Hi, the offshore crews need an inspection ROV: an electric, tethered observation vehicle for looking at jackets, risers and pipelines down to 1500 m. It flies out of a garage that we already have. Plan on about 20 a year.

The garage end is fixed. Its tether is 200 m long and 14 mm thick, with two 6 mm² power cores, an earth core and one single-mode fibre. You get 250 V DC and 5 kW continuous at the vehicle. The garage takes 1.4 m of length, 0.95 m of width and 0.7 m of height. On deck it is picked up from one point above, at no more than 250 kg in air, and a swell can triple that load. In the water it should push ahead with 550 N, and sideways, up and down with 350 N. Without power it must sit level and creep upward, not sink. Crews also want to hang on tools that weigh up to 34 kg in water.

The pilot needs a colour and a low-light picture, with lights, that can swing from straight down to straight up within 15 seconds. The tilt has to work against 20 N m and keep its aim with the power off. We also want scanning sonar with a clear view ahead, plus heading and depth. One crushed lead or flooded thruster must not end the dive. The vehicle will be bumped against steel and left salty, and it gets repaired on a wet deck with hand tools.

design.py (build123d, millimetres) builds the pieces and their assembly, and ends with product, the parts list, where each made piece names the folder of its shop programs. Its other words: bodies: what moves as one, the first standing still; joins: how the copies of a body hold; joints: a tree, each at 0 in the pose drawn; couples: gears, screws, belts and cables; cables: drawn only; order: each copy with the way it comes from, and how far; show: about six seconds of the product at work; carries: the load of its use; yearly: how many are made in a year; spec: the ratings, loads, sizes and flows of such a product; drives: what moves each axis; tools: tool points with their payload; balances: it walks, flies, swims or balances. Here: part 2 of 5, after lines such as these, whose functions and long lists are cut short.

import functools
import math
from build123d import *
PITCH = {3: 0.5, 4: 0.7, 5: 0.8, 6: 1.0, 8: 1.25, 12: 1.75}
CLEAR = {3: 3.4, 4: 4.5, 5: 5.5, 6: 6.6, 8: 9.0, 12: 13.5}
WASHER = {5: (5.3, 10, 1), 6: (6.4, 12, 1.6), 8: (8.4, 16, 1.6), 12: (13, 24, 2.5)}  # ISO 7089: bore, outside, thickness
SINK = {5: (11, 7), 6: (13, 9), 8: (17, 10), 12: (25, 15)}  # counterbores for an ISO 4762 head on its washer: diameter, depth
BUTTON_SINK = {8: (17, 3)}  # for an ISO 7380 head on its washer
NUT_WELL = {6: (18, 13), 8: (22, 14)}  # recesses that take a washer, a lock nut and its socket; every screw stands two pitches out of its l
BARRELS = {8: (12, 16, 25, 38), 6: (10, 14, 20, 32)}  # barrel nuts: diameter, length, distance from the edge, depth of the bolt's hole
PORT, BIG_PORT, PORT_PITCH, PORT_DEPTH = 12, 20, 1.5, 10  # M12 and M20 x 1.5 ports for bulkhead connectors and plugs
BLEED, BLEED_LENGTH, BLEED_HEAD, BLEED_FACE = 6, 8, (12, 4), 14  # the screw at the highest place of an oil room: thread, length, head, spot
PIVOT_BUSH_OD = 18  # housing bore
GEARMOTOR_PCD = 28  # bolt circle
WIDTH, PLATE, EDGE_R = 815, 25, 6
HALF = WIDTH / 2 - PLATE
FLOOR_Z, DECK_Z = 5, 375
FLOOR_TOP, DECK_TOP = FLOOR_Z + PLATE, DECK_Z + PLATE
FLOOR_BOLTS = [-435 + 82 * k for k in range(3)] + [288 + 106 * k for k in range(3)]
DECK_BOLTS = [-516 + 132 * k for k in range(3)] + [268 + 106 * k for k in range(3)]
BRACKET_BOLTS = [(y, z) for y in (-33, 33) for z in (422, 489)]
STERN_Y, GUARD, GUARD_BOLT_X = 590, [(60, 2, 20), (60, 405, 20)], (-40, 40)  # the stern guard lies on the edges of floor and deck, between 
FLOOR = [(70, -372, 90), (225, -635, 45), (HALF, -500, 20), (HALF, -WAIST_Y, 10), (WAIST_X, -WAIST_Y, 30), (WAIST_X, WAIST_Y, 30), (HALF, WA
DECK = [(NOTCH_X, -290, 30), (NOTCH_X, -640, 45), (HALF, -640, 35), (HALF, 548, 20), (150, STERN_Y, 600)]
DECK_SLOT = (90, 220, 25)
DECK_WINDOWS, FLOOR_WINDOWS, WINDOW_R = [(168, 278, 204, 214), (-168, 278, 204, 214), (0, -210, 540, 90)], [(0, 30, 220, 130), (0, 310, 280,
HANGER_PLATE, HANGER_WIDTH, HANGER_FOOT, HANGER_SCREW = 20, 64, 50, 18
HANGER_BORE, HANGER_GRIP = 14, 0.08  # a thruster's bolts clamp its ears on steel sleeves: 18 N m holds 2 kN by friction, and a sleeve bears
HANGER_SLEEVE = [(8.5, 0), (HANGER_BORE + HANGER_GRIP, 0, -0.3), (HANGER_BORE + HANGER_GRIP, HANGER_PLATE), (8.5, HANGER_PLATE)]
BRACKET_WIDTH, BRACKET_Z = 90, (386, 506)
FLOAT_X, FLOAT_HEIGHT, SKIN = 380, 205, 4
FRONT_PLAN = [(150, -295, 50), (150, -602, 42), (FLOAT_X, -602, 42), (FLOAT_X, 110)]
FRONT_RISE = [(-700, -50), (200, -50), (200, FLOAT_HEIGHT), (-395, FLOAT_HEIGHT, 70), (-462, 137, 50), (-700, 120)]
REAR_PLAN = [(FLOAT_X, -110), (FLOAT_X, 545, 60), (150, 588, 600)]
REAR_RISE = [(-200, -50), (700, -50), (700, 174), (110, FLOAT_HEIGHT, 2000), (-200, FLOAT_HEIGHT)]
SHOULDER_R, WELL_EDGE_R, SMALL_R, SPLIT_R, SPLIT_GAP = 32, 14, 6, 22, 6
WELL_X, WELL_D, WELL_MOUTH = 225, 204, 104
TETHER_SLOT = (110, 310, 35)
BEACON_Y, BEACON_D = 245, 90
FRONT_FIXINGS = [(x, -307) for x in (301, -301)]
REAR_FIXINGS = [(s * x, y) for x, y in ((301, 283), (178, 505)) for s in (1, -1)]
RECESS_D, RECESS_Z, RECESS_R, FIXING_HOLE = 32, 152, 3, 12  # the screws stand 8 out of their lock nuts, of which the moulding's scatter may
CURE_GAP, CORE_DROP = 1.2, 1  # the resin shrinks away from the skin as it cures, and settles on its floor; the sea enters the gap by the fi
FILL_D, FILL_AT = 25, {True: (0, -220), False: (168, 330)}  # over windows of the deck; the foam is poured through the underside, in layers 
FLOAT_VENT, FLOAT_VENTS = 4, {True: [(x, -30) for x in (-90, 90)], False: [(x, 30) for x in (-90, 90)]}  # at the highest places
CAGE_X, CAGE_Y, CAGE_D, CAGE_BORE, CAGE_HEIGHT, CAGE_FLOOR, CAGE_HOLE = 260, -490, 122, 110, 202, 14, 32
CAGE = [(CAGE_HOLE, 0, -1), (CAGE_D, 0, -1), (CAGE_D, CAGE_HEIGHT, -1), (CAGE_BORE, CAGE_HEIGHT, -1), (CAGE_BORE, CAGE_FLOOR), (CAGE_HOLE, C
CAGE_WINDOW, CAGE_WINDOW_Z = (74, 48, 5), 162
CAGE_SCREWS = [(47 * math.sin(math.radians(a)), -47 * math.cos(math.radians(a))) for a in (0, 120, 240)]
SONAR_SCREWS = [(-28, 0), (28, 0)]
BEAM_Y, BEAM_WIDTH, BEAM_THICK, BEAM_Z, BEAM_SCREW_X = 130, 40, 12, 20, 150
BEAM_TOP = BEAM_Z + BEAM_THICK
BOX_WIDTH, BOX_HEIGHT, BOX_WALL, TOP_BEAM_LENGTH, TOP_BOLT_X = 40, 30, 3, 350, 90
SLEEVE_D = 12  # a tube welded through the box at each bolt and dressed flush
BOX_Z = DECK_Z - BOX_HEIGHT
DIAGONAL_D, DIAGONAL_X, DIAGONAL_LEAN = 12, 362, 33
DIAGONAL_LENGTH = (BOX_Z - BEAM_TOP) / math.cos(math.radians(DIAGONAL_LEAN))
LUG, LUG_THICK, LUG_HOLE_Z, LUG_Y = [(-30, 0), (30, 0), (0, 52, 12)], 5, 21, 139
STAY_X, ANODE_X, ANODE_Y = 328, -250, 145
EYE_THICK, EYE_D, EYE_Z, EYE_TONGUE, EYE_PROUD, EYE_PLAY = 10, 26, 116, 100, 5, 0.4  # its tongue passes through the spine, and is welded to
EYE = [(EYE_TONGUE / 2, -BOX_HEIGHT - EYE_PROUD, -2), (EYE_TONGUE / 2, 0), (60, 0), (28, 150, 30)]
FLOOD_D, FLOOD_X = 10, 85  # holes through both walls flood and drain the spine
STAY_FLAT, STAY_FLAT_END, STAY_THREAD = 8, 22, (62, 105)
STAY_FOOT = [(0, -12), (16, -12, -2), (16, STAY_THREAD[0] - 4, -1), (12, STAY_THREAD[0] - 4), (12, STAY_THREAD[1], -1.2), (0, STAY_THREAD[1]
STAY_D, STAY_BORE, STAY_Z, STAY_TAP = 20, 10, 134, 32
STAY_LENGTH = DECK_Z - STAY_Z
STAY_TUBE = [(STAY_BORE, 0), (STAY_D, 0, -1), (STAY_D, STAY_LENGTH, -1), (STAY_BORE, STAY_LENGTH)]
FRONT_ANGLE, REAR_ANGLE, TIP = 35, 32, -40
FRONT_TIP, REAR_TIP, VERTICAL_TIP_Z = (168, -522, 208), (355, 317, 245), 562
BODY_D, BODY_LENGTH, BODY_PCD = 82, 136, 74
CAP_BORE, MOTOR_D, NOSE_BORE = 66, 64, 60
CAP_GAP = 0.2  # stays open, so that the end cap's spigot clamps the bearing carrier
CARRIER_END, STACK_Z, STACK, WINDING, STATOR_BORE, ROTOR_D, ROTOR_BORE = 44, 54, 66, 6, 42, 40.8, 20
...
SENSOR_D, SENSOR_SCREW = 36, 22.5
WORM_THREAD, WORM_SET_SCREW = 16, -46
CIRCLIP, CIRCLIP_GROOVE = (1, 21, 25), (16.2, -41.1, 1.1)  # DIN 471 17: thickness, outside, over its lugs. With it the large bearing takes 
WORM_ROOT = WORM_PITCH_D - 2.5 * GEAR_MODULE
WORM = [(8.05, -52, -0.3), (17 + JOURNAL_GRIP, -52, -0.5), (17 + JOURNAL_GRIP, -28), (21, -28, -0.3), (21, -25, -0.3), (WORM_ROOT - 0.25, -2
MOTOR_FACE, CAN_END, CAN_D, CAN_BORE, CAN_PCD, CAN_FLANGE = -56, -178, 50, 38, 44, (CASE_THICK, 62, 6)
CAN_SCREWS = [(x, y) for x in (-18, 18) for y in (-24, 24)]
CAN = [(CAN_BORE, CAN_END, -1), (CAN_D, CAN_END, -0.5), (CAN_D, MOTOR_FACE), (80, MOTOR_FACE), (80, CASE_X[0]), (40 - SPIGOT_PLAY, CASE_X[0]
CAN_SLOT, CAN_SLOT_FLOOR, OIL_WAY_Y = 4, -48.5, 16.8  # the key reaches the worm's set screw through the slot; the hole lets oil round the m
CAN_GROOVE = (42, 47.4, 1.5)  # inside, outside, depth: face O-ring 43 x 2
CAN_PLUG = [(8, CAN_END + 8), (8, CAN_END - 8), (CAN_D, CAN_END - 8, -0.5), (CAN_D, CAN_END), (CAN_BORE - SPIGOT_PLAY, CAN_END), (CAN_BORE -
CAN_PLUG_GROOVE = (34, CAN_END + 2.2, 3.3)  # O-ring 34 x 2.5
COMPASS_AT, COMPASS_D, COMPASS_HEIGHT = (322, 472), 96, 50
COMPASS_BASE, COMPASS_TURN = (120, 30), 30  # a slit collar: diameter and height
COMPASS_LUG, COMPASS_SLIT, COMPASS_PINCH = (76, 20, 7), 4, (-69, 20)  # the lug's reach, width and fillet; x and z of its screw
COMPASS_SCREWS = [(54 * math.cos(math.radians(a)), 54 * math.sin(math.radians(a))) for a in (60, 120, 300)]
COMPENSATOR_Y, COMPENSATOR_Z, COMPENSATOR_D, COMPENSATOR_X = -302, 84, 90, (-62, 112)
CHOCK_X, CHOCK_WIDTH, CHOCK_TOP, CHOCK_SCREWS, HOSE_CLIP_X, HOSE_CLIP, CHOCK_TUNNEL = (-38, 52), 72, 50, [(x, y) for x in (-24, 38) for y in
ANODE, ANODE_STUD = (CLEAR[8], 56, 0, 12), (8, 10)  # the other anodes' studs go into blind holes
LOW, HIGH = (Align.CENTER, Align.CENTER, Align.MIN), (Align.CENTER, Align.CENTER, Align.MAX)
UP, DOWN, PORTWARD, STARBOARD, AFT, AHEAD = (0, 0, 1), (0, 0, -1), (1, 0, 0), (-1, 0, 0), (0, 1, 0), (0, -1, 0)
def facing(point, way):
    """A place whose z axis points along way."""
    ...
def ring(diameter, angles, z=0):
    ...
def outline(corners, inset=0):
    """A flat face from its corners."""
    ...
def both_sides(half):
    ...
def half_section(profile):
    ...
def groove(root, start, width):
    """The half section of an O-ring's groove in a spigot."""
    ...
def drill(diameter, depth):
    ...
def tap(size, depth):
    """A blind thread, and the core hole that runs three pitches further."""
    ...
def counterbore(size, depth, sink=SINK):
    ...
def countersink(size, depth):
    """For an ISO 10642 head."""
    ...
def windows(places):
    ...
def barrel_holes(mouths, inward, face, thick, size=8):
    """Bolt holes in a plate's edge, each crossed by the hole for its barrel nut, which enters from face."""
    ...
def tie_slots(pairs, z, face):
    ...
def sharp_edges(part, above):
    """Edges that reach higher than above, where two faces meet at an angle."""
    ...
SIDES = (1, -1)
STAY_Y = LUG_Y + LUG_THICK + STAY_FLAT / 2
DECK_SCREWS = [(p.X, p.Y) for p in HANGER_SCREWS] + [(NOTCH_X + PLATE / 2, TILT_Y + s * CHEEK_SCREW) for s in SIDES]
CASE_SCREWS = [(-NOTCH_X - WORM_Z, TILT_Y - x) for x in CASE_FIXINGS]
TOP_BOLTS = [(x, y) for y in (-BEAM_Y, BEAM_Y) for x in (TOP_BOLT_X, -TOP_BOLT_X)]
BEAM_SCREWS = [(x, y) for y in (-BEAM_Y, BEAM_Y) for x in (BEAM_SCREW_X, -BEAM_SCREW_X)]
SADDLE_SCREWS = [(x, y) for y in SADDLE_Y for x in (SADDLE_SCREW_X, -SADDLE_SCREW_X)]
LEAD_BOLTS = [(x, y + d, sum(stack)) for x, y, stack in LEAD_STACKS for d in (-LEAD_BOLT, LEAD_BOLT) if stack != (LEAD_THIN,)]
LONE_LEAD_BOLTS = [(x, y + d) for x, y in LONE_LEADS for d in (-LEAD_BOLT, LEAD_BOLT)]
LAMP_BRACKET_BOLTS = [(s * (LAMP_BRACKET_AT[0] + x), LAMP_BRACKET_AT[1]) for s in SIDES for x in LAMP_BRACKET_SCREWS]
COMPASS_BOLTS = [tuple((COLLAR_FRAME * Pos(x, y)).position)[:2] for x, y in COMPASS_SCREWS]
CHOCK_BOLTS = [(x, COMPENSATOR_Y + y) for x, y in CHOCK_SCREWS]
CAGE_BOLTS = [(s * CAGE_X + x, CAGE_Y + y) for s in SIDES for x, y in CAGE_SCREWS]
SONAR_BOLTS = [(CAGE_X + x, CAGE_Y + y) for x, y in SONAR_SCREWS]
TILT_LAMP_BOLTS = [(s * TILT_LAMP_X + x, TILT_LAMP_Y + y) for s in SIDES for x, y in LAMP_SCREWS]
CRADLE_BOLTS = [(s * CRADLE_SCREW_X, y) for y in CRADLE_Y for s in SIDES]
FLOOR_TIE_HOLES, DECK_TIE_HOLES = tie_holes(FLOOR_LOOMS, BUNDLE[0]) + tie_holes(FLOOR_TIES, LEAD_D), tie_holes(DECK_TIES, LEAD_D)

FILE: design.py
def make_floor():
    with BuildPart() as floor:
        extrude(outline(both_sides(FLOOR)), PLATE)
        fillet(floor.edges().group_by(Axis.Z)[0] + floor.edges().group_by(Axis.Z)[-1], EDGE_R)
        extrude(windows(FLOOR_WINDOWS), PLATE, mode=Mode.SUBTRACT)
        with Locations(*[(0, s * BEAM_Y, BEAM_Z - FLOOR_Z) for s in SIDES]):
            Box(WIDTH, BEAM_WIDTH + 1, PLATE, align=LOW, mode=Mode.SUBTRACT)  # the lift frame's beams lie in these
        for s in SIDES:
            barrel_holes([(s * HALF, y, PLATE / 2) for y in FLOOR_BOLTS], (-s, 0, 0), DOWN, PLATE)
        barrel_holes([(x, STERN_Y, PLATE / 2) for x in GUARD_BOLT_X], AHEAD, UP, PLATE)
        for size, sink, bolts in ((8, BUTTON_SINK, BEAM_SCREWS), (8, SINK, SADDLE_SCREWS + LONE_LEAD_BOLTS), (6, SINK, COMPASS_BOLTS + CHOCK_BOLTS), (8, NUT_WELL, LEAD_BOLTS), (6, NUT_WELL, LAMP_BRACKET_BOLTS)):
            with Locations(*[facing((b[0], b[1], 0), DOWN) for b in bolts]):
                counterbore(size, PLATE, sink)
        tie_slots(FLOOR_TIE_HOLES, 0, DOWN)
    return floor.part


def make_deck():
    with BuildPart() as deck:
        extrude(outline(both_sides(DECK)), PLATE)
        fillet(deck.edges().group_by(Axis.Z)[0] + deck.edges().group_by(Axis.Z)[-1], EDGE_R)
        with BuildSketch():  # openings under those of the floats
            with GridLocations(2 * WELL_X, 0, 2, 1):
                Circle(WELL_D / 2)
            with GridLocations(WIDTH - 60, 0, 2, 1):
                Rectangle(WELL_D, WELL_MOUTH)
            RectangleRounded(*DECK_SLOT)
            with Locations((0, BEACON_Y)):
                Circle(BEACON_D / 2)
            with Locations(*[(s * CAGE_X, CAGE_Y) for s in SIDES]):
                Circle(CAGE_HOLE / 2)
        extrude(amount=PLATE, mode=Mode.SUBTRACT)
        extrude(windows(DECK_WINDOWS), PLATE, mode=Mode.SUBTRACT)
        for s in SIDES:
            barrel_holes([(s * HALF, y, PLATE / 2) for y in DECK_BOLTS], (-s, 0, 0), UP, PLATE)
        barrel_holes([(x, STERN_Y, PLATE / 2) for x in GUARD_BOLT_X], AHEAD, UP, PLATE)
        for size, bolts in ((8, FRONT_FIXINGS + REAR_FIXINGS), (6, CAGE_BOLTS + SONAR_BOLTS)):
            with Locations(*[(x, y, PLATE) for x, y in bolts]):
                drill(CLEAR[size], PLATE)
        for size, bolts in ((8, DECK_SCREWS + CASE_SCREWS + TOP_BOLTS), (6, [(x, POT_Y + y) for x, y in POT_FIXINGS]), (12, [(s * STAY_X, STAY_Y) for s in SIDES])):
            with Locations(*[(x, y, PLATE) for x, y in bolts]):
                counterbore(size, PLATE)
        tie_slots(DECK_TIE_HOLES, PLATE, UP)
    return deck.part


def make_stern_guard():
    """Drawn flat: y is the height above the ground, and the outer face is on top."""
    with BuildPart() as guard:
        extrude(outline(both_sides(GUARD)), PLATE)
        fillet(guard.edges().group_by(Axis.Z)[0] + guard.edges().group_by(Axis.Z)[-1], EDGE_R)
        with Locations(*[(x, z + PLATE / 2, PLATE) for x in GUARD_BOLT_X for z in (FLOOR_Z, DECK_Z)]):
            counterbore(8, PLATE)
    return guard.part


def hanger(height):
    """Drawn flat: x runs along the thruster, y up from its axis."""
    with BuildPart() as plate:
        extrude(outline(both_sides([(HANGER_WIDTH / 2, HANGER_FOOT, 8), (HANGER_WIDTH / 2, height)])), HANGER_PLATE)
        with Locations(*[(z - HANGER_Z, EAR_BOLT_Y, HANGER_PLATE) for z in EAR_BOLT_Z]):
            drill(HANGER_BORE, HANGER_PLATE)
        barrel_holes([(s * HANGER_SCREW, height, HANGER_PLATE / 2) for s in SIDES], AHEAD, UP, HANGER_PLATE)
    return plate.part


def make_front_hanger():
    return hanger(DECK_Z - FRONT_TIP[2])


def make_rear_hanger():
    return hanger(DECK_Z - REAR_TIP[2])


def make_vertical_bracket():  # in the thruster's coordinates
    wall, half, low, high = HALF - WELL_X, BRACKET_WIDTH / 2, *(VERTICAL_TIP_Z + TIP - z for z in reversed(BRACKET_Z))
    near, far = -EAR_X, -EAR_X - HANGER_PLATE
    with BuildPart() as bracket:
        tee = [(far, HANGER_FOOT), (near, HANGER_FOOT), (near, wall - PLATE), (half, wall - PLATE), (half, wall), (-half, wall), (-half, wall - PLATE), (far, wall - PLATE)]
        extrude(Pos(0, 0, low) * outline(tee), high - low)
        with Locations(*[facing((near, EAR_BOLT_Y, z), PORTWARD) for z in EAR_BOLT_Z]):
            drill(HANGER_BORE, HANGER_PLATE)
        with Locations(*[facing((x, wall, VERTICAL_TIP_Z + TIP - z), AFT) for x, z in BRACKET_BOLTS]):
            drill(CLEAR[6], PLATE)
    return bracket.part


def make_hanger_sleeve():
    return turned(HANGER_SLEEVE)


def make_cage():
    with BuildPart() as cage:
        revolve(half_section(CAGE))
        with BuildSketch(Plane.XZ, Plane.YZ):
            with Locations((0, CAGE_WINDOW_Z)):
                RectangleRounded(*CAGE_WINDOW)
        extrude(amount=CAGE_D, both=True, mode=Mode.SUBTRACT)
        with Locations(*[(x, y, CAGE_FLOOR) for x, y in CAGE_SCREWS]):
            drill(6, CAGE_FLOOR)  # M6
        with Locations(*[(x, y, CAGE_FLOOR) for x, y in SONAR_SCREWS]):
            drill(CLEAR[6], CAGE_FLOOR)
    return cage.part


# Floats

@functools.cache
def float_body(front, inset):
    """A float's outer body, or with inset the room inside its skin."""
    plan, rise, fixings, way = (FRONT_PLAN, FRONT_RISE, FRONT_FIXINGS, -1) if front else (REAR_PLAN, REAR_RISE, REAR_FIXINGS, 1)
    with BuildPart() as body:
        extrude(Pos(0, 0, inset) * outline(both_sides(plan), inset), 2 * FLOAT_HEIGHT)
        extrude(Plane.YZ * outline(rise, inset), WIDTH, both=True, mode=Mode.INTERSECT)
        fillet([e for e in sharp_edges(body.part, 50) if min(v.Z for v in e.vertices()) > 50 and max(way * v.Y for v in e.vertices()) > -100], SHOULDER_R - inset)
        with BuildSketch() as split:  # the joint between the floats, with half of each well and of the tether's slot
            with Locations((0, -way * 100)):
                Rectangle(2 * WIDTH, 200 + SPLIT_GAP + 2 * inset)
            with GridLocations(2 * WELL_X, 0, 2, 1):
                Circle(WELL_D / 2 + inset)
            with GridLocations(WIDTH - 60, 0, 2, 1):
                Rectangle(WELL_D, WELL_MOUTH + 2 * inset)
            RectangleRounded(TETHER_SLOT[0] + 2 * inset, TETHER_SLOT[1] + 2 * inset, TETHER_SLOT[2] + inset)
            on_joint = [v for v in split.vertices() if abs(v.X) < WELL_X and math.isclose(way * v.Y, SPLIT_GAP / 2 + inset)]
            on_mouth = [v for v in split.vertices() if WELL_X < abs(v.X) < FLOAT_X and math.isclose(way * v.Y, WELL_MOUTH / 2 + inset)]
            fillet(on_joint + on_mouth, SPLIT_R - inset)
            if not front:
                with Locations((0, BEACON_Y)):
                    Circle(BEACON_D / 2 + inset)
        extrude(amount=2 * FLOAT_HEIGHT, mode=Mode.SUBTRACT)
        fillet(sharp_edges(body.part, 50), WELL_EDGE_R - inset)
        if front:
            with Locations(*[(s * CAGE_X, CAGE_Y, FLOAT_HEIGHT) for s in SIDES]):
                drill(CAGE_D + 3 + 2 * inset, FLOAT_HEIGHT)
            fillet(sharp_edges(body.part, 50), SMALL_R + 1 - inset)
        recess = half_section([(0, -1), (FIXING_HOLE + 2 * inset, -1), (FIXING_HOLE + 2 * inset, RECESS_Z - inset), (RECESS_D + 2 * inset, RECESS_Z - inset, RECESS_R + inset), (RECESS_D + 2 * inset, 2 * FLOAT_HEIGHT), (0, 2 * FLOAT_HEIGHT)])
        for x, y in fixings:
            revolve(Pos(x, y) * recess, Axis((x, y, 0), UP), mode=Mode.SUBTRACT)
        fillet(sharp_edges(body.part, RECESS_Z + 10), SMALL_R - inset)
        fillet(body.edges().group_by(Axis.Z, tol_digits=2)[0], SMALL_R - inset)
    return body.part


def float_skin(front):
    with BuildPart() as skin:
        add(float_body(front, 0))
        add(float_body(front, SKIN), mode=Mode.SUBTRACT)
        with Locations((*FILL_AT[front], SKIN + 1)):
            drill(FILL_D, SKIN + 2)
        with Locations(*[(x, y, FLOAT_HEIGHT) for x, y in FLOAT_VENTS[front]]):
            drill(FLOAT_VENT, SKIN + 1)
    return skin.part


def make_front_float_skin():
    return float_skin(True)


def make_rear_float_skin():
    return float_skin(False)


def float_core(front):
    with BuildPart() as core:
        add(Pos(0, 0, -CORE_DROP) * float_body(front, SKIN + CURE_GAP))
        with Locations(FILL_AT[front]):
            Cylinder(FILL_D / 2 - CURE_GAP, SKIN + CURE_GAP, align=LOW)
    return core.part


def make_front_float_core():
    return float_core(True)


def make_rear_float_core():
    return float_core(False)


# Lift frame

def make_bottom_beam():
    with BuildPart() as beam:
        Box(2 * HALF, BEAM_WIDTH, BEAM_THICK)
        with Locations(*[facing((s * HALF, 0, 0), (s, 0, 0)) for s in SIDES]):
            tap(6, 14)
        with Locations(*[(s * BEAM_SCREW_X, 0, BEAM_THICK / 2) for s in SIDES]):
            drill(8, BEAM_THICK)  # M8
    return beam.part


def box_tube(length, bolts=()):
    with BuildPart() as tube:
        with BuildSketch(Plane.YZ):
            RectangleRounded(BOX_WIDTH, BOX_HEIGHT, BOX_WALL + 0.5)
            RectangleRounded(BOX_WIDTH - 2 * BOX_WALL, BOX_HEIGHT - 2 * BOX_WALL, 0.5, mode=Mode.SUBTRACT)
        extrude(amount=length / 2, both=True)
        for x in bolts:
            with Locations((x, 0, BOX_HEIGHT / 2)):
                drill(SLEEVE_D, BOX_HEIGHT)
    return tube.part


def make_top_beam():
    return box_tube(TOP_BEAM_LENGTH, (-TOP_BOLT_X, TOP_BOLT_X))


def make_beam_sleeve():
    with BuildPart() as sleeve:
        with BuildSketch():
            Circle(SLEEVE_D / 2)
            Circle(CLEAR[8] / 2, mode=Mode.SUBTRACT)
        extrude(amount=BOX_HEIGHT)
    return sleeve.part


def eye_slot():
    return SlotCenterToCenter(EYE_TONGUE, EYE_THICK + EYE_PLAY, mode=Mode.PRIVATE)


def make_spine():
    slot = eye_slot()
    with BuildPart() as spine:
        add(box_tube(2 * BEAM_Y - BOX_WIDTH))
        extrude(slot, BOX_HEIGHT, both=True, mode=Mode.SUBTRACT)
        with Locations(*[(s * FLOOD_X, 0, BOX_HEIGHT / 2) for s in SIDES]):
            drill(FLOOD_D, BOX_HEIGHT)
    return spine.part


def make_diagonal():
    with BuildPart() as rod:
        Cylinder(DIAGONAL_D / 2, DIAGONAL_LENGTH + 2 * DIAGONAL_D)
        Box(2 * DIAGONAL_LENGTH, 2 * DIAGONAL_D, BOX_Z - BEAM_TOP, rotation=(0, DIAGONAL_LEAN, 0), mode=Mode.INTERSECT)  # both ends are mitred
    return rod.part


def pierced_plate(corners, thick, hole_y, hole_d):
    with BuildPart() as plate:
        extrude(outline(corners), thick)
        with Locations((0, hole_y, thick)):
            drill(hole_d, thick)
    return plate.part


def make_lug():
    return pierced_plate(LUG, LUG_THICK, LUG_HOLE_Z, CLEAR[8])


def make_lift_eye():
    return pierced_plate(both_sides(EYE), EYE_THICK, EYE_Z, EYE_D)


def make_stay_foot():
    with BuildPart() as foot:
        revolve(half_section(STAY_FOOT))
        with Locations(*[(0, s * (STAY_FLAT / 2 + 5), STAY_FLAT_END) for s in SIDES]):
            Box(STAY_D, 10, 40, align=HIGH, mode=Mode.SUBTRACT)
        with Locations(facing((0, STAY_FLAT, 0), AFT)):
            drill(8.5, 2 * STAY_FLAT)
    return foot.part


def make_stay_tube():
    with BuildPart() as tube:
        revolve(half_section(STAY_TUBE))
        with Locations(facing((0, 0, 0), DOWN), (0, 0, STAY_LENGTH)):
            drill(12, STAY_TAP)  # M12
    return tube.part


# Thruster

def make_thruster_housing():
    with BuildPart() as housing:
        revolve(half_section(HOUSING))
        with Locations(*[facing(p, DOWN) for p in ring(BODY_PCD, CAP_SCREW_ANGLES, CAP_GAP)], *ring(BODY_PCD, NOSE_SCREW_ANGLES, BODY_LENGTH)):
            tap(4, 10)
    return housing.part


def make_thruster_nose():
    with BuildPart() as nose:
        revolve(half_section(NOSE))
        revolve(groove(*NOSE_GROOVE), mode=Mode.SUBTRACT)
        with Locations(*ring(BODY_PCD, NOSE_SCREW_ANGLES, NOSE_FLANGE)):
            drill(CLEAR[4], NOSE_FLANGE - BODY_LENGTH)
    return nose.part


def cap_block():
    """What stands on the end cap's flange: the round block under the cover, and the connector's boss."""
    with BuildSketch(mode=Mode.PRIVATE) as block:
        Circle(COVER_D / 2)
        split(bisect_by=Plane.YZ.offset(CAP_FLAT))
        Rectangle(CAP_BOSS_REACH, 2 * CAP_BOSS_Y, align=(Align.MAX, Align.CENTER))
        fillet([v for v in block.vertices() if math.isclose(v.X, CAP_FLAT) and math.isclose(abs(v.Y), CAP_BOSS_Y)], CAP_FILLET)
    return block.face()


def make_end_cap():
    (inside, outside, floor), block = CAP_TROUGH, cap_block()
    with BuildPart() as cap:
        revolve(half_section(END_CAP))
        revolve(groove(*CAP_GROOVE), mode=Mode.SUBTRACT)
        with BuildSketch(Plane.XY.offset(CAP_FACE)):
            Circle(BODY_D)
            add(block, mode=Mode.SUBTRACT)
        extrude(amount=CAP_FLANGE - CAP_FACE, mode=Mode.SUBTRACT)
        with Locations(*ring(BODY_PCD, CAP_SCREW_ANGLES)):
            drill(CLEAR[4], -CAP_FLANGE)
        with Locations(*[facing((x, y, CAP_FACE), DOWN) for x, y in COVER_SCREWS]):
            tap(3, 8)
        with Locations(facing((CAP_PORT_X, CAP_BOSS_Y, CAP_PORT_Z), AFT)):
            drill(PORT, 2 * CAP_BOSS_Y)  # M12 x 1.5 right through: the connector on one side, the fill valve on the other
        revolve(half_section([(inside, floor), (outside, floor), (outside, CAP_SPIGOT), (inside, CAP_SPIGOT)]), mode=Mode.SUBTRACT)
        with Locations((CAP_WAY_X, 0, floor)):
            drill(CAP_WAY_D, floor - CAP_PORT_Z)  # the wires' way
        with Locations((0, BOND_Y, floor)):
            tap(4, 8)
    return cap.part


def make_diaphragm_cover():
    with BuildPart() as cover:
        with BuildSketch(Plane.XY.offset(CAP_FACE)):
            Circle(COVER_D / 2)
            split(bisect_by=Plane.YZ.offset(COVER_FLAT))
            with Locations(*COVER_SCREWS):
                Circle(CLEAR[3] / 2, mode=Mode.SUBTRACT)
        extrude(amount=-COVER_THICK)
        with Locations((0, 0, TIP)):
            Cylinder(COVER_BOSS / 2, CAP_FACE - TIP, align=LOW)
        fillet(cover.edges().group_by(Axis.Z)[0], COVER_DOME)
        with Locations((0, 0, CAP_FACE)):
            drill(SPRING_WELL, CAP_FACE - SPRING_SEAT)
            drill(VENT, CAP_FACE - TIP)
    return cover.part


def turned(profile, *grooves):
    with BuildPart() as piece:
        revolve(half_section(profile))
        for sizes in grooves:
            revolve(groove(*sizes), mode=Mode.SUBTRACT)
    return piece.part


def make_diaphragm_piston():
    with BuildPart() as piston:
        revolve(half_section(PISTON))
        revolve(half_section([(STEM_ROOT, SKIRT_END), (SPRING_WELL, SKIRT_END), (SPRING_WELL, WELL_FLOOR), (STEM_ROOT, WELL_FLOOR)]), mode=Mode.SUBTRACT)
    return piston.part


def make_diaphragm_sleeve():
    return turned(DIAPHRAGM_SLEEVE)


def make_diaphragm_spring():
    with BuildPart() as spring:
        Cylinder(SPRING_D / 2, SPRING_FITTED, align=LOW)
        Cylinder(SPRING_D / 2 - SPRING_WIRE, SPRING_FITTED, align=LOW, mode=Mode.SUBTRACT)
    return spring.part


def carrier_pocket():
    """The room under the power board, between its three bosses."""
    with BuildSketch(mode=Mode.PRIVATE) as pocket:
        Circle(BOARD_D / 2)
        with PolarLocations(BOARD_PCD / 2 + BOSS_D, len(BOARD_ANGLES), BOARD_ANGLES[0]):
            SlotCenterToCenter(2 * BOSS_D, BOSS_D, mode=Mode.SUBTRACT)
    return pocket.face().outer_wire().offset_2d(-BOSS_FILLET).offset_2d(BOSS_FILLET)


def lead_way():
    return Pos(LEAD_WAY_X, 0) * SlotOverall(*LEAD_WAY, rotation=90, mode=Mode.PRIVATE)


def make_bearing_carrier():
    pocket, way = Face(carrier_pocket()), lead_way()
    with BuildPart() as carrier:
        revolve(half_section(CARRIER))
        extrude(pocket, SINK_Z, dir=UP, mode=Mode.SUBTRACT)
        extrude(way, CARRIER_END, mode=Mode.SUBTRACT)
        with Locations(*[facing((x, y, LEDGE_Z), DOWN) for x, y in BOARD_SCREWS]):
            tap(3, 7)
        with Locations(*[facing((x, y, SINK_Z), DOWN) for x, y in BRIDGE_SCREWS]):
            tap(3, BRIDGE_TAP)
    return carrier.part


def round_board(notches, bay=None):
    """Drawn with its parts up; it goes in upside down, so that x is mirrored."""
    with BuildPart() as board:
        with BuildSketch():
            Circle(BOARD_D / 2)
            with Locations(*BOARD_SCREWS):
                Circle(1.6, mode=Mode.SUBTRACT)
            with Locations(*notches):
                Circle(NOTCH_D / 2, mode=Mode.SUBTRACT)
            if bay:
                left, right, edge = bay
                add(outline([(left, edge, 2), (left, -BOARD_D), (right, -BOARD_D), (right, edge, 2)]), mode=Mode.SUBTRACT)
        extrude(amount=BOARD)
    return board.part


def make_thruster_power_board():
    return round_board([LEAD_NOTCH])


def make_thruster_control_board():
    return round_board([LEAD_NOTCH, RIBBON_NOTCH], PLUG_BAY)  # the power board's plugs stand through the bay


def make_thruster_shaft():
    with BuildPart() as shaft:
        revolve(half_section(SHAFT))
        with Locations(facing((10, 0, PIN_Z), PORTWARD)):
            drill(4, 20)
        with Locations((0, 0, SHAFT_END)):
            tap(5, 12)
    return shaft.part


def blade_sections():
    sections = []
    for radius, chord, thick in BLADE:
        angle = math.atan2(PROPELLER_PITCH, 2 * math.pi * radius)
        lens = Wire([Edge.make_three_point_arc((-s * chord / 2, s * BLADE_EDGE / 2), (0, s * thick / 2), (s * chord / 2, s * BLADE_EDGE / 2)) for s in SIDES] + [Edge.make_line((s * chord / 2, -BLADE_EDGE / 2), (s * chord / 2, BLADE_EDGE / 2)) for s in SIDES])
        sections.append(Plane((radius, 0, BLADE_Z), x_dir=(0, math.cos(angle), math.sin(angle)), z_dir=PORTWARD) * Face(lens))
    return sections


def make_right_propeller():
    with BuildPart() as blade:
        loft(blade_sections())
        with Locations((0, 0, BLADE_Z)):
            Cylinder(PROPELLER_D / 2, PROPELLER_D, rotation=(0, 0, 180), mode=Mode.INTERSECT)
    with BuildPart() as propeller:
        revolve(Rot(0, 0, 30) * half_section(HUB))
        with PolarLocations(0, BLADES, start_angle=270):
            add(blade.part)
        with Locations((0, 0, HUB_Z)):
            Cylinder(HUB[0][0] / 2, HUB_END - HUB_Z, align=LOW, mode=Mode.SUBTRACT)
        with BuildSketch(Plane.YZ):  # the slot's round end bears on the drive pin
            with Locations((0, HUB_Z)):
                SlotOverall(2 * (PIN_Z + 2 - HUB_Z), 4.3, rotation=90)
        extrude(amount=12.5, both=True, mode=Mode.SUBTRACT)
    return propeller.part


def make_left_propeller():
    with BuildPart() as propeller:
        add(mirror(make_right_propeller(), Plane.YZ, mode=Mode.PRIVATE))
    return propeller.part


def make_spinner():
    return turned(SPINNER)


def make_duct():
    with BuildPart() as duct:
        revolve(half_section(DUCT))
        with Locations(*[facing((0, s * DUCT_BAND_D / 2, DUCT_SCREW_Z), (0, s, 0)) for s in SIDES]):
            drill(4, 14)  # M4
    return duct.part

def make_duct_band():
    with BuildPart() as band:
        with Locations((0, 0, DUCT_BAND_Z)):
            Cylinder(DUCT_BAND_D / 2 + BAND, DUCT_BAND_WIDTH, align=LOW)
            Cylinder(DUCT_BAND_D / 2, DUCT_BAND_WIDTH, align=LOW, mode=Mode.SUBTRACT)
        with Locations(facing((0, DUCT_BAND_D, DUCT_SCREW_Z), AFT)):
            drill(CLEAR[4], 2 * DUCT_BAND_D)
    return band.part


def make_clamp_band():
    """One half, with its ear on +y and its jaw on -y."""
    with BuildPart() as band:
        with BuildSketch(Plane.XY.offset(CLAMP_Z)):
            for less, mode in ((0, Mode.ADD), (CLAMP_SHEET, Mode.SUBTRACT)):
                with BuildSketch(mode=mode) as keyhole:
                    radius = CLAMP_BORE / 2 + CLAMP_SHEET - less
                    Circle(radius)
                    split(bisect_by=Plane.YZ.offset(-EAR_R))
                    for x, end in ((EAR_X, EAR_TOP), (JAW_X, JAW_END)):
                        add(outline([(-EAR_R, 0), (x - less, 0), (x - less, end), (-EAR_R, end)]))
                    fillet([v for v in keyhole.vertices() if -EAR_R / 2 < v.X < 2 * JAW_X and math.isclose(math.hypot(v.X, v.Y), radius)], EAR_R + less)
        extrude(amount=CLAMP_WIDTH)
        with Locations(*[facing((EAR_X, EAR_BOLT_Y, z), PORTWARD) for z in EAR_BOLT_Z]):
            drill(CLEAR[8], CLAMP_SHEET)
        with Locations(*[facing((JAW_X, JAW_SCREW_Y, z), PORTWARD) for z in JAW_SCREW_Z]):
            drill(CLEAR[4], CLAMP_SHEET)
    return band.part


def make_guard_rod():
    with BuildPart() as rod:
        with BuildLine(Plane.XZ):
            FilletPolyline((ROD_INNER, ROD_Z[0]), (ROD_INNER, ROD_Z[1]), (ROD_OUTER, ROD_Z[1]), (ROD_OUTER, ROD_Z[2]), radius=ROD_BEND)
        with BuildSketch(Plane((ROD_INNER, 0, ROD_Z[0]))):
            Circle(ROD_D / 2)
        sweep()
    return rod.part


# Pods and termination

def make_pod_tube():
    with BuildPart() as tube:
        add(turned(POD_TUBE, *POD_SEATS))
        with Locations(*ring(POD_PCD, POD_SCREW_ANGLES), *[facing(p, DOWN) for p in ring(POD_PCD, POD_SCREW_ANGLES, -POD_LENGTH)]):
            tap(5, 12)
    return tube.part


def pod_cap():
    with BuildPart() as cap:
        add(turned(POD_CAP, *POD_GROOVES))
        with Locations(*ring(POD_PCD, POD_SCREW_ANGLES, POD_FLANGE)):
            drill(CLEAR[5], POD_FLANGE)
        with Locations(*ring(POD_PCD, POD_JACK_ANGLES, POD_FLANGE)):
            drill(5, POD_FLANGE)  # M5
    return cap.part


def make_pod_cap():
    with BuildPart() as cap:
        add(pod_cap())
        with Locations(*[(x, y, POD_FLANGE) for x, y in POD_PORTS]):
            drill(PORT, POD_FLANGE - POD_INSIDE)  # M12 x 1.5
        with Locations((0, 0, POD_FLANGE)):
            drill(BIG_PORT, POD_FLANGE - POD_INSIDE)  # M20 x 1.5
        with Locations(*[facing((s * TRAY_SCREW_X, 0, POD_INSIDE), DOWN) for s in SIDES]):
            tap(5, 12)
    return cap.part


def make_pod_front_cap():
    with BuildPart() as cap:
        add(pod_cap())
        with Locations((0, 0, POD_FLANGE)):
            tap(ANODE_STUD[0], ANODE_STUD[1] + 2)
    return cap.part


def make_tray():
    """The bed's top lies on z = 0 and runs along y from the cap."""
    outer, half = TRAY_R + TRAY_SHEET, TRAY_WIDTH / 2
    with BuildPart() as tray:
        channel = both_sides([(half, 0, outer), (half, -TRAY_LIP), (half - TRAY_SHEET, -TRAY_LIP), (half - TRAY_SHEET, -TRAY_SHEET, TRAY_R)])
        extrude(Plane.XZ.offset(-2 * outer) * outline(channel), 2 * outer - TRAY_LENGTH)
        tab = [(2 * outer, 0), (TRAY_SHEET, 0, TRAY_R), (TRAY_SHEET, TRAY_TAB_HEIGHT), (0, TRAY_TAB_HEIGHT), (0, -TRAY_SHEET, outer), (2 * outer, -TRAY_SHEET)]
        extrude(Plane.YZ * outline(tab), TRAY_TAB / 2, both=True)
        with BuildSketch():
            with Locations((0, TRAY_WINDOW_Y)):
                RectangleRounded(*TRAY_WINDOW)
            with Locations(*[(x, POD_BOARD_Y + y) for x, y in POD_BOARD_SCREWS]):
                Circle(STANDOFF_D / 2)
            with Locations(EARTH_AT, *[(x, MODULE_Y + y) for x, y in MODULE_SCREWS]):
                Circle(CLEAR[4] / 2)
        extrude(amount=-TRAY_SHEET, mode=Mode.SUBTRACT)
        for x, diameter in ((-TRAY_SCREW_X, CLEAR[5]), (TRAY_SCREW_X, CLEAR[5]), (0, BIG_PORT)):
            with Locations(facing((x, TRAY_SHEET, TRAY_DROP), AFT)):
                drill(diameter, TRAY_SHEET)
    return tray.part


def make_heat_shoe():
    """Carries the tray's free end, and leads its module's heat to the tube. Drawn flat: y counts from the pod's axis."""
    top, half = -TRAY_DROP - TRAY_SHEET, MODULE[0] / 2
    with BuildPart() as shoe:
        extrude(outline(both_sides([(half, top), (half, top - SHOE_BAR), (SHOE_STEM / 2, top - SHOE_BAR, 5), (SHOE_STEM / 2, -POD_BORE)])), SHOE_THICK)
        Cylinder(SHOE_R, SHOE_THICK, align=LOW, rotation=(0, 0, 90), mode=Mode.INTERSECT)
        with Locations(*[facing((x, top, SHOE_THICK / 2), AFT) for x, y in MODULE_SCREWS if y > 0]):
            drill(CLEAR[4], SHOE_BAR)
    return shoe.part


def pod_board(width):
    with BuildPart() as board:
        with BuildSketch():
            with Locations(((width - POD_BOARD[0]) / 2, 0)):
                Rectangle(width, POD_BOARD[1])
            with Locations(*POD_BOARD_SCREWS):
                Circle(1.6, mode=Mode.SUBTRACT)
        extrude(amount=BOARD)
    return board.part


def make_fuse_board():
    return pod_board(FUSE_BOARD_WIDTH)


def make_control_board():
    return pod_board(POD_BOARD[0])


def make_pod_saddle():
    """Drawn flat: y is the height above the ground."""
    with BuildPart() as saddle:
        extrude(outline(both_sides(SADDLE)), PLATE)
        with Locations(*[(s * POD_X, POD_Z, PLATE) for s in SIDES]):
            drill(SADDLE_BORE, PLATE)
        barrel_holes([(s * SADDLE_SCREW_X, FLOOR_TOP, PLATE / 2) for s in SIDES], AFT, UP, PLATE)
        with Locations(*[facing((s * STRAP_SCREW_X, SADDLE_TOP, PLATE / 2), AFT) for s in SIDES]):
            tap(6, 20)
    return saddle.part


def make_pod_strap():
    leg, top = POD_X + SADDLE_BORE / 2, POD_Z + SADDLE_BORE / 2
    with BuildPart() as strap:
        inside = both_sides([(STRAP_END, SADDLE_TOP), (leg, SADDLE_TOP, STRAP_R + STRAP), (leg, top, SADDLE_BORE / 2)])
        outside = both_sides([(STRAP_END, SADDLE_TOP + STRAP), (leg + STRAP, SADDLE_TOP + STRAP, STRAP_R), (leg + STRAP, top + STRAP, SADDLE_BORE / 2 + STRAP)])
        extrude(outline(inside + outside[::-1]), STRAP_WIDTH)
        with Locations(*[facing((s * STRAP_SCREW_X, SADDLE_TOP + STRAP, STRAP_WIDTH / 2), AFT) for s in SIDES]):
            drill(CLEAR[6], STRAP)
    return strap.part


def make_termination_pot():
    with BuildPart() as pot:
        revolve(half_section(POT))
        with Locations(*[facing((x, y, 0), DOWN) for x, y in POT_FIXINGS]):
            tap(6, 14)
        with Locations(*ring(POT_PCD, LID_SCREW_ANGLES, POT_HEIGHT)):
            tap(4, 10)
        with Locations(facing((0, -POT_D / 2, GLAND_Z), AHEAD)):
            drill(32, POT_D / 2 - GLAND_SEAT)
            drill(BIG_PORT, POT_D / 2 - POT_BORE / 2 + 3)  # M20 x 1.5
        with Locations(facing(POT_BLEED, AFT)):
            Cylinder(BLEED_FACE / 2, 2, align=LOW, mode=Mode.SUBTRACT)
            drill(BLEED, BLEED_LENGTH + 2)
            drill(BLEED - PITCH[BLEED], POT_BLEED[1] - POT_BORE / 2 + 2)
    return pot.part


def make_termination_lid():
    with BuildPart() as lid:
        add(turned(LID, LID_GROOVE))
        with Locations(*ring(POT_PCD, LID_SCREW_ANGLES, POT_HEIGHT + POT_LID)):
            drill(CLEAR[4], POT_LID)
        for x, y, size in LID_PORTS:
            with Locations((x, y, POT_HEIGHT + POT_LID)):
                drill(size, POT_HEIGHT)  # M12 and M20 x 1.5
        with Locations((*LID_ANODE, POT_HEIGHT + POT_LID)):
            tap(ANODE_STUD[0], ANODE_STUD[1] + 2)
    return lid.part


# Camera tilt

def make_tilt_platform():
    top = PLATFORM_THICK / 2
    with BuildPart() as platform:
        extrude(outline(both_sides([(PLATFORM_X, y, 3) for y in PLATFORM_Y])), top, both=True)
        with Locations(*[(x, y, top) for x, y in TILT_LAMP_BOLTS]):
            counterbore(5, PLATFORM_THICK)
        with Locations(*[facing((x, y, -top), DOWN) for x, y in CRADLE_BOLTS]):
            counterbore(5, PLATFORM_THICK)
        with Locations(*[(x, y, top) for x, y in BUMPER_SCREWS]):
            drill(CLEAR[6], PLATFORM_THICK)
        for s in SIDES:
            barrel_holes([(s * PLATFORM_X, d * TRUNNION_SCREW, 0) for d in SIDES], (-s, 0, 0), UP, PLATFORM_THICK, 6)
    return platform.part


def make_bumper():
    with BuildPart() as bumper:
        extrude(outline(both_sides([(BUMPER_WIDTH / 2, y, 5) for y in BUMPER_Y])), -BUMPER_THICK)
        with Locations(*[facing((x, y, -BUMPER_THICK), DOWN) for x, y in BUMPER_SCREWS]):
            counterbore(6, BUMPER_THICK, NUT_WELL)
        with Locations(facing((BUMPER_WIDTH / 2, BUMPER_CROSS_Y, -BUMPER_THICK / 2), PORTWARD)):
            counterbore(6, BUMPER_WIDTH)
    return bumper.part


def make_camera_cradle():
    """Drawn flat: y is the height above the tilt axis."""
    top = CAMERA_Z - CRADLE_SLIT / 2
    with BuildPart() as cradle:
        extrude(outline(both_sides([(CRADLE_X, PLATFORM_THICK / 2), (CRADLE_X, top, 2)])), HANGER_PLATE)
        with Locations(*[(s * CAMERA_X, CAMERA_Z, HANGER_PLATE) for s in SIDES]):
            drill(CAMERA_D, HANGER_PLATE)
        with Locations(*[facing((s * CRADLE_SCREW_X, PLATFORM_THICK / 2, HANGER_PLATE / 2), AHEAD) for s in SIDES]):
            tap(5, 18)
        with Locations(facing((0, top, HANGER_PLATE / 2), AFT)):
            tap(6, 22)
    return cradle.part


def make_camera_clamp():
    """The cradle's upper half: one screw draws it down on both cameras."""
    foot, top = CAMERA_Z + CRADLE_SLIT / 2, CAMERA_Z + CAMERA_D / 2 + CRADLE_WALL
    with BuildPart() as clamp:
        extrude(outline(both_sides([(CRADLE_X, foot, 2), (CRADLE_X, top, 42)])), HANGER_PLATE)
        with Locations(*[(s * CAMERA_X, CAMERA_Z, HANGER_PLATE) for s in SIDES]):
            drill(CAMERA_D, HANGER_PLATE)
        with Locations(facing((0, top, HANGER_PLATE / 2), AFT)):
            counterbore(6, top - foot)
    return clamp.part


def make_tilt_cheek():
    with BuildPart() as cheek:
        extrude(outline(CHEEK), PLATE)
        with Locations((0, 0, PLATE)):
            drill(PIVOT_BUSH_OD, PLATE)
        barrel_holes([(s * CHEEK_SCREW, DECK_Z - TILT_Z, PLATE / 2) for s in SIDES], AHEAD, DOWN, PLATE)
    return cheek.part


def trunnion(profile, seat):
    """seat: the floor of the slot between the jaws, where the platform's edge bears."""
    with BuildPart() as piece:
        revolve(half_section(profile))
        with Locations((0, 0, seat)):
            Box(2 * TRUNNION_D, PLATFORM_THICK, TRUNNION_JAW, align=HIGH, mode=Mode.SUBTRACT)
        with Locations(*[(s * TRUNNION_SCREW, 0, seat + TRUNNION_THICK) for s in SIDES]):
            countersink(6, TRUNNION_THICK)
    return piece.part


def make_tilt_pivot():
    return trunnion(PIVOT, 0)


def make_tilt_shaft():
    with BuildPart() as shaft:
        add(trunnion(TILT_SHAFT, -TRUNNION_GAP))
        with BuildSketch(Plane((WHEEL_BORE / 2 - KEY_DEPTH, 0, sum(KEYWAY) / 2), x_dir=UP, z_dir=PORTWARD)):
            SlotCenterToCenter(KEYWAY[1] - KEYWAY[0], KEY)
        extrude(amount=KEY, mode=Mode.SUBTRACT)
    return shaft.part


def make_tilt_case():
    with BuildPart() as case:
        extrude(outline(CASE), CASE_THICK)
        with Locations((0, 0, CASE_THICK)):
            for diameter, floor in CASE_BORES:
                drill(diameter, CASE_THICK - floor)
            Cone(CASE_ROOM / 2, CASE_ROOM / 2 + CASE_LEAD_IN, CASE_LEAD_IN, align=HIGH, mode=Mode.SUBTRACT)
        with Locations(facing((CASE_X[0], CENTRES, WORM_Z), STARBOARD)):
            for diameter, end in WORM_BORES:
                drill(diameter, end - CASE_X[0])
        with Locations(*ring(CASE_COVER_PCD, CASE_COVER_ANGLES, CASE_THICK)):
            tap(4, 8)
        with Locations(*[facing((CASE_X[0], CENTRES + y, WORM_Z + x), STARBOARD) for x, y in CAN_SCREWS]):
            tap(4, 10)
        with Locations(*[facing((CASE_X[0], y, z), STARBOARD) for y, z in CASE_PORTS]):
            drill(PORT, PORT_DEPTH + 2)
            drill(PORT - PORT_PITCH, CASE_PORT_DEPTH)
        with Locations(*[facing((x, CASE_Y[1], WORM_Z), AFT) for x in CASE_FIXINGS]):
            tap(8, 16)
        with Locations(facing((*CASE_BLEED, 0), DOWN)):
            drill(BLEED, BLEED_LENGTH + 2)
            drill(BLEED - PITCH[BLEED], WORM_Z)
    return case.part


def make_tilt_cover():
    with BuildPart() as cover:
        add(turned(CASE_COVER, CASE_COVER_GROOVE))
        with Locations(*ring(CASE_COVER_PCD, CASE_COVER_ANGLES, CASE_THICK + 5)):
            drill(CLEAR[4], 5)
        with Locations(*[facing((0, s * SENSOR_SCREW, COVER_SEAT), DOWN) for s in SIDES]):
            tap(3, 7)
    return cover.part


def wheel_gap():
    """The involute gap between two teeth of the worm wheel, on x."""
    pitch_r, pressure = WHEEL_PITCH_D / 2, math.atan(math.tan(math.radians(20)) / math.cos(math.radians(LEAD_ANGLE)))
    base_r, radii = pitch_r * math.cos(pressure), (pitch_r - 1.25 * GEAR_MODULE, pitch_r, pitch_r + 1.5 * GEAR_MODULE)
    involute = lambda a: math.tan(a) - a
    half_gap = lambda r: (WORM_LEAD / 2 + BACKLASH) / WHEEL_PITCH_D - involute(pressure) + involute(math.acos(min(base_r / r, 1)))
    left, right = ([(r * math.cos(half_gap(r)), s * r * math.sin(half_gap(r))) for r in radii] for s in SIDES)
    with BuildSketch(mode=Mode.PRIVATE) as gap:
        with BuildLine():
            ThreePointArc(left)
            Line(left[-1], right[-1])
            ThreePointArc(right[::-1])
            Line(right[0], left[0])
        make_face()
    return gap.face()


def make_worm_wheel():
    """Its rim and teeth curve round the worm, so that the flanks touch along lines: 340 MPa at 20 N m. A tooth lies on x."""
    worm_axis = Axis((CENTRES + HOB_OVERSIZE, 0, 0), AFT)
    gap = Pos(0, 0, WORM_Z) * Solid.revolve(wheel_gap().rotate(worm_axis, -60), 120, worm_axis).rotate(Axis.X, -LEAD_ANGLE)
    with BuildPart() as wheel:
        revolve(half_section(WHEEL))
        with Locations((0, 0, WORM_Z)):
            Torus(CENTRES, WORM_PITCH_D / 2 - GEAR_MODULE, mode=Mode.SUBTRACT)
        with PolarLocations(0, WHEEL_TEETH, 180 / WHEEL_TEETH):
            add(gap, mode=Mode.SUBTRACT)
        with Locations((KEYWAY_TOP / 2, 0, WHEEL_HUB[1])):
            Box(KEYWAY_TOP, KEY, WHEEL_HUB[1], align=HIGH, mode=Mode.SUBTRACT)
    return wheel.part


def make_worm():
    flank, pitch_r = math.tan(math.radians(20)), WORM_PITCH_D / 2
    gap = [(r, s * (WORM_LEAD / 4 + (r - pitch_r) * flank)) for r, s in ((WORM_ROOT / 2, -1), (pitch_r + 2, -1), (pitch_r + 2, 1), (WORM_ROOT / 2, 1))]
    turn = Solid.sweep(Plane.XZ * outline(gap), Helix(WORM_LEAD, WORM_LEAD, pitch_r, mode=Mode.PRIVATE), is_frenet=True)
    with BuildPart() as worm:
        revolve(Rot(0, 0, 45) * half_section(WORM))
        revolve(groove(*CIRCLIP_GROOVE), mode=Mode.SUBTRACT)
        for k in range(-4, 4):
            add(Pos(0, 0, k * WORM_LEAD) * turn, mode=Mode.SUBTRACT)
        with Locations(facing((8.5, 0, WORM_SET_SCREW), PORTWARD)):
            drill(4, 8.5)  # M4
    return worm.part


def make_motor_can():
    inside, outside, depth = CAN_GROOVE
    with BuildPart() as can:
        revolve(half_section(CAN))
        with BuildSketch():
            RectangleRounded(*CAN_FLANGE)
        extrude(amount=CAN_END, mode=Mode.INTERSECT)
        revolve(half_section([(d, CASE_X[0] - z) for d, z in ((inside, 0), (outside, 0), (outside, depth), (inside, depth))]), mode=Mode.SUBTRACT)
        with Locations(*[(x, y, CASE_X[0]) for x, y in CAN_SCREWS]):
            drill(CLEAR[4], CASE_X[0] - MOTOR_FACE)
        with Locations(*ring(GEARMOTOR_PCD, ROD_ANGLES, MOTOR_FACE + 3)):
            drill(CLEAR[3], 3)
        with Locations((0, OIL_WAY_Y, CAN_SLOT_FLOOR)):
            Box(CAN_SLOT, 12, 12, align=LOW, mode=Mode.SUBTRACT)
            drill(CAN_SLOT, CAN_SLOT_FLOOR - MOTOR_FACE)
        with Locations(*[facing(p, DOWN) for p in ring(CAN_PCD, CAP_SCREW_ANGLES, CAN_END)]):
            tap(3, 8)
    return can.part


def make_can_plug():
    with BuildPart() as plug:
        add(turned(CAN_PLUG, CAN_PLUG_GROOVE))
        with Locations((0, 0, CAN_END + 8)):
            drill(PORT, 16)  # M12 x 1.5
        with Locations(*ring(CAN_PCD, CAP_SCREW_ANGLES, CAN_END)):
            drill(CLEAR[3], 8)
    return plug.part


# Mounts on the floor

LAMP_BRACKET_HOLES = [(y, FLOOR_LAMP[2] - FLOOR_TOP + z) for y, z in ((0, LAMP_SCREWS[0][0]), (0, LAMP_SCREWS[1][0]), *((s * (LAMP_SCREWS[0][1] - LAMP_SCREWS[2][1]), 0) for s in SIDES))]


def make_lamp_bracket():
    sheet, half = LAMP_BRACKET_SHEET, LAMP_BRACKET_WIDTH / 2
    with BuildPart() as bracket:
        angle = [(-LAMP_BRACKET_FOOT, 0), (0, 0, sheet + LAMP_BRACKET_R), (0, LAMP_BRACKET_HEIGHT), (-sheet, LAMP_BRACKET_HEIGHT), (-sheet, sheet, LAMP_BRACKET_R), (-LAMP_BRACKET_FOOT, sheet)]
        extrude(Plane.XZ * outline(angle), half, both=True)
        fillet(bracket.edges().filter_by(Axis.Z).group_by(Axis.X)[0], LAMP_BRACKET_CORNERS[0])
        fillet(bracket.edges().filter_by(Axis.X).group_by(Axis.Z)[-1], LAMP_BRACKET_CORNERS[1])
        with Locations(*[(x, 0, sheet) for x in LAMP_BRACKET_SCREWS]):
            drill(CLEAR[6], sheet)
        with Locations(*[facing((0, y, z), PORTWARD) for y, z in LAMP_BRACKET_HOLES]):
            drill(CLEAR[5], sheet)
    return bracket.part


def collar_outline():
    reach, width, blend = COMPASS_LUG
    with BuildSketch(mode=Mode.PRIVATE) as collar:
        Circle(COMPASS_BASE[0] / 2)
        Rectangle(reach, width, align=(Align.MAX, Align.CENTER))
        fillet([v for v in collar.vertices() if -reach + 1 < v.X < 0], blend)
    return collar.face()


def make_compass_base():
    height, (reach, width, _), collar = COMPASS_BASE[1], COMPASS_LUG, collar_outline()
    with BuildPart() as base:
        extrude(collar, height, dir=UP)
        Cylinder(COMPASS_D / 2, height, align=LOW, mode=Mode.SUBTRACT)
        Box(reach, COMPASS_SLIT, height, align=(Align.MAX, Align.CENTER, Align.MIN), mode=Mode.SUBTRACT)
        with Locations(facing((COMPASS_PINCH[0], -width / 2, COMPASS_PINCH[1]), AHEAD)):
            drill(4, width)  # M4
            drill(CLEAR[4], width / 2)
        with Locations(*[facing((x, y, 0), DOWN) for x, y in COMPASS_SCREWS]):
            tap(6, 14)
    return base.part


def make_compensator_chock():
    """z counts from the ground."""
    with BuildPart() as chock:
        with Locations((sum(CHOCK_X) / 2, 0, FLOOR_TOP)):
            Box(CHOCK_X[1] - CHOCK_X[0], CHOCK_WIDTH, CHOCK_TOP - FLOOR_TOP, align=LOW)
        with Locations(facing((CHOCK_X[1], 0, COMPENSATOR_Z), PORTWARD)):
            drill(COMPENSATOR_D, CHOCK_X[1] - CHOCK_X[0])
        with Locations((HOSE_CLIP_X, 0, FLOOR_TOP)):
            Box(CHOCK_TUNNEL[0], CHOCK_WIDTH, CHOCK_TUNNEL[1], align=LOW, mode=Mode.SUBTRACT)  # the band passes under it
        with Locations(*[facing((x, y, FLOOR_TOP), DOWN) for x, y in CHOCK_SCREWS]):
            tap(6, 14)
    return chock.part


# Standard parts and bought units

CAP_HEAD = {3: (5.5, 2.5), 4: (7, 3), 5: (8.5, 4), 6: (10, 5), 8: (13, 6), 12: (18, 10)}  # ISO 4762: head, key
BUTTON_HEAD = {3: (5.7, 1.65, 2), 4: (7.6, 2.2, 2.5), 5: (9.5, 2.75, 3), 8: (14, 4.4, 5)}  # ISO 7380: head, height, key
NUT = {4: (7, 3.2, 5), 6: (10, 5.2, 7), 8: (13, 6.8, 9.2), 12: (18, 10.8, 10.8)}  # across flats, height of the hexagon, overall height
UNION_NUT = (13, 11)  # start and height of the nut that grips a hose


def hexagon(across, z, height, mode=Mode.ADD):
    extrude(Pos(0, 0, z) * Face(Wire.make_polygon(ring(across / math.cos(math.pi / 6), range(30, 390, 60)))), height, dir=UP, mode=mode)


@functools.cache
def make_screw(standard, size, length):
    with BuildPart() as screw:
        Cylinder(size / 2, length, align=HIGH)
        if standard == "ISO4762":
            Cylinder(CAP_HEAD[size][0] / 2, size, align=LOW)
            hexagon(CAP_HEAD[size][1], 0.45 * size, size, Mode.SUBTRACT)
        elif standard == "ISO7380":
            head, height, key = BUTTON_HEAD[size]
            revolve(half_section([(0, 0), (head, 0), (head, 0.15 * height), (0.8 * head, 0.65 * height), (0.42 * head, height), (0, height)]))
            hexagon(0.9 * key, 0.4 * height, height, Mode.SUBTRACT)
        elif standard == "ISO10642":
            Cone(size / 2, 1.12 * size, 0.62 * size, align=HIGH)
            hexagon(2 * size / 3, -0.44 * size, size, Mode.SUBTRACT)
        elif standard == "ISO4026":
            hexagon(size / 2, -size / 2, size, Mode.SUBTRACT)
        else:
            hexagon(NUT[size][0], 0, 0.66 * size)
    return screw.part


@functools.cache
def make_nut(size):
    across, height, overall = NUT[size]
    with BuildPart() as nut:
        hexagon(across, 0, height)
        Cylinder(0.45 * across, overall, align=LOW)
        Cylinder(size / 2, overall, align=LOW, mode=Mode.SUBTRACT)
    return nut.part


def make_ring(bore, outside, start, end, inner=(), outer=()):
    """inner, outer: the size of the corners in the bore and outside, if they have one."""
    return turned([(bore, start, *inner), (outside, start, *outer), (outside, end, *outer), (bore, end, *inner)])


def make_washer(size, sizes=WASHER):
    return make_ring(*sizes[size][:2], 0, sizes[size][2])


def make_barrel_nut(size=8):
    """Its thread lies on x."""
    diameter, length = BARRELS[size][:2]
    with BuildPart() as barrel:
        Cylinder(diameter / 2, length)
        Cylinder(size / 2, 2 * diameter, rotation=(0, 90, 0), mode=Mode.SUBTRACT)
        with Locations((0, 0, length / 2)):
            Box(2 * diameter, 1.5, 3, mode=Mode.SUBTRACT)
    return barrel.part


def make_circlip():
    thick, outside, over_lugs = CIRCLIP
    with BuildPart() as clip:
        with BuildSketch():
            Circle(outside / 2)
            with Locations((over_lugs / 2 - 2, 0)):
                RectangleRounded(4, 8, 1.5)
            Circle(CIRCLIP_GROOVE[0] / 2, mode=Mode.SUBTRACT)
            with Locations((outside / 2, 0)):
                Rectangle(outside, 1.4, mode=Mode.SUBTRACT)
                with GridLocations(0, 4.6, 1, 2):
                    Circle(0.85, mode=Mode.SUBTRACT)
        extrude(amount=-thick)
    return clip.part


def make_o_ring(bore, cord):
    with BuildPart() as seal:
        Torus((bore + cord) / 2, cord / 2)
    return seal.part


def make_bearing(number, outer):
    bore, outside, width = BEARINGS[number]
    split = bore + 0.32 * (outside - bore)
    return make_ring(split + 0.6, outside, 0, width, outer=[-0.3]) if outer else make_ring(bore, split, 0, width, inner=[-0.3])


def make_stator():
    with BuildPart() as stack:
        add(make_ring(STATOR_BORE, MOTOR_D, STACK_Z, STACK_Z + STACK, outer=[-0.5]))
        with Locations((0, 0, STACK_Z)), PolarLocations(STATOR_BORE / 2, 12):
            Box(3, 1.5, STACK, align=LOW, mode=Mode.SUBTRACT)  # slot mouths
    return stack.part


def make_winding():
    with BuildPart() as winding:
        add(turned([(45, 0), (59, 0), (59, WINDING, 2), (45, WINDING, 2)]))
        with Locations((0, 0, 2)), PolarLocations(26, 12, start_angle=15):
            Box(10, 1, WINDING, align=LOW, mode=Mode.SUBTRACT)  # between the coils
    return winding.part


def make_rotor():
    with BuildPart() as rotor:
        add(make_ring(ROTOR_BORE, ROTOR_D, STACK_Z - 2, STACK_Z + STACK + 2, inner=[-0.5]))
        with Locations((0, 0, STACK_Z - 2)), PolarLocations(ROTOR_D / 2, 10):
            Box(6, 0.6, STACK + 4, align=LOW, mode=Mode.SUBTRACT)  # between the magnets
    return rotor.part
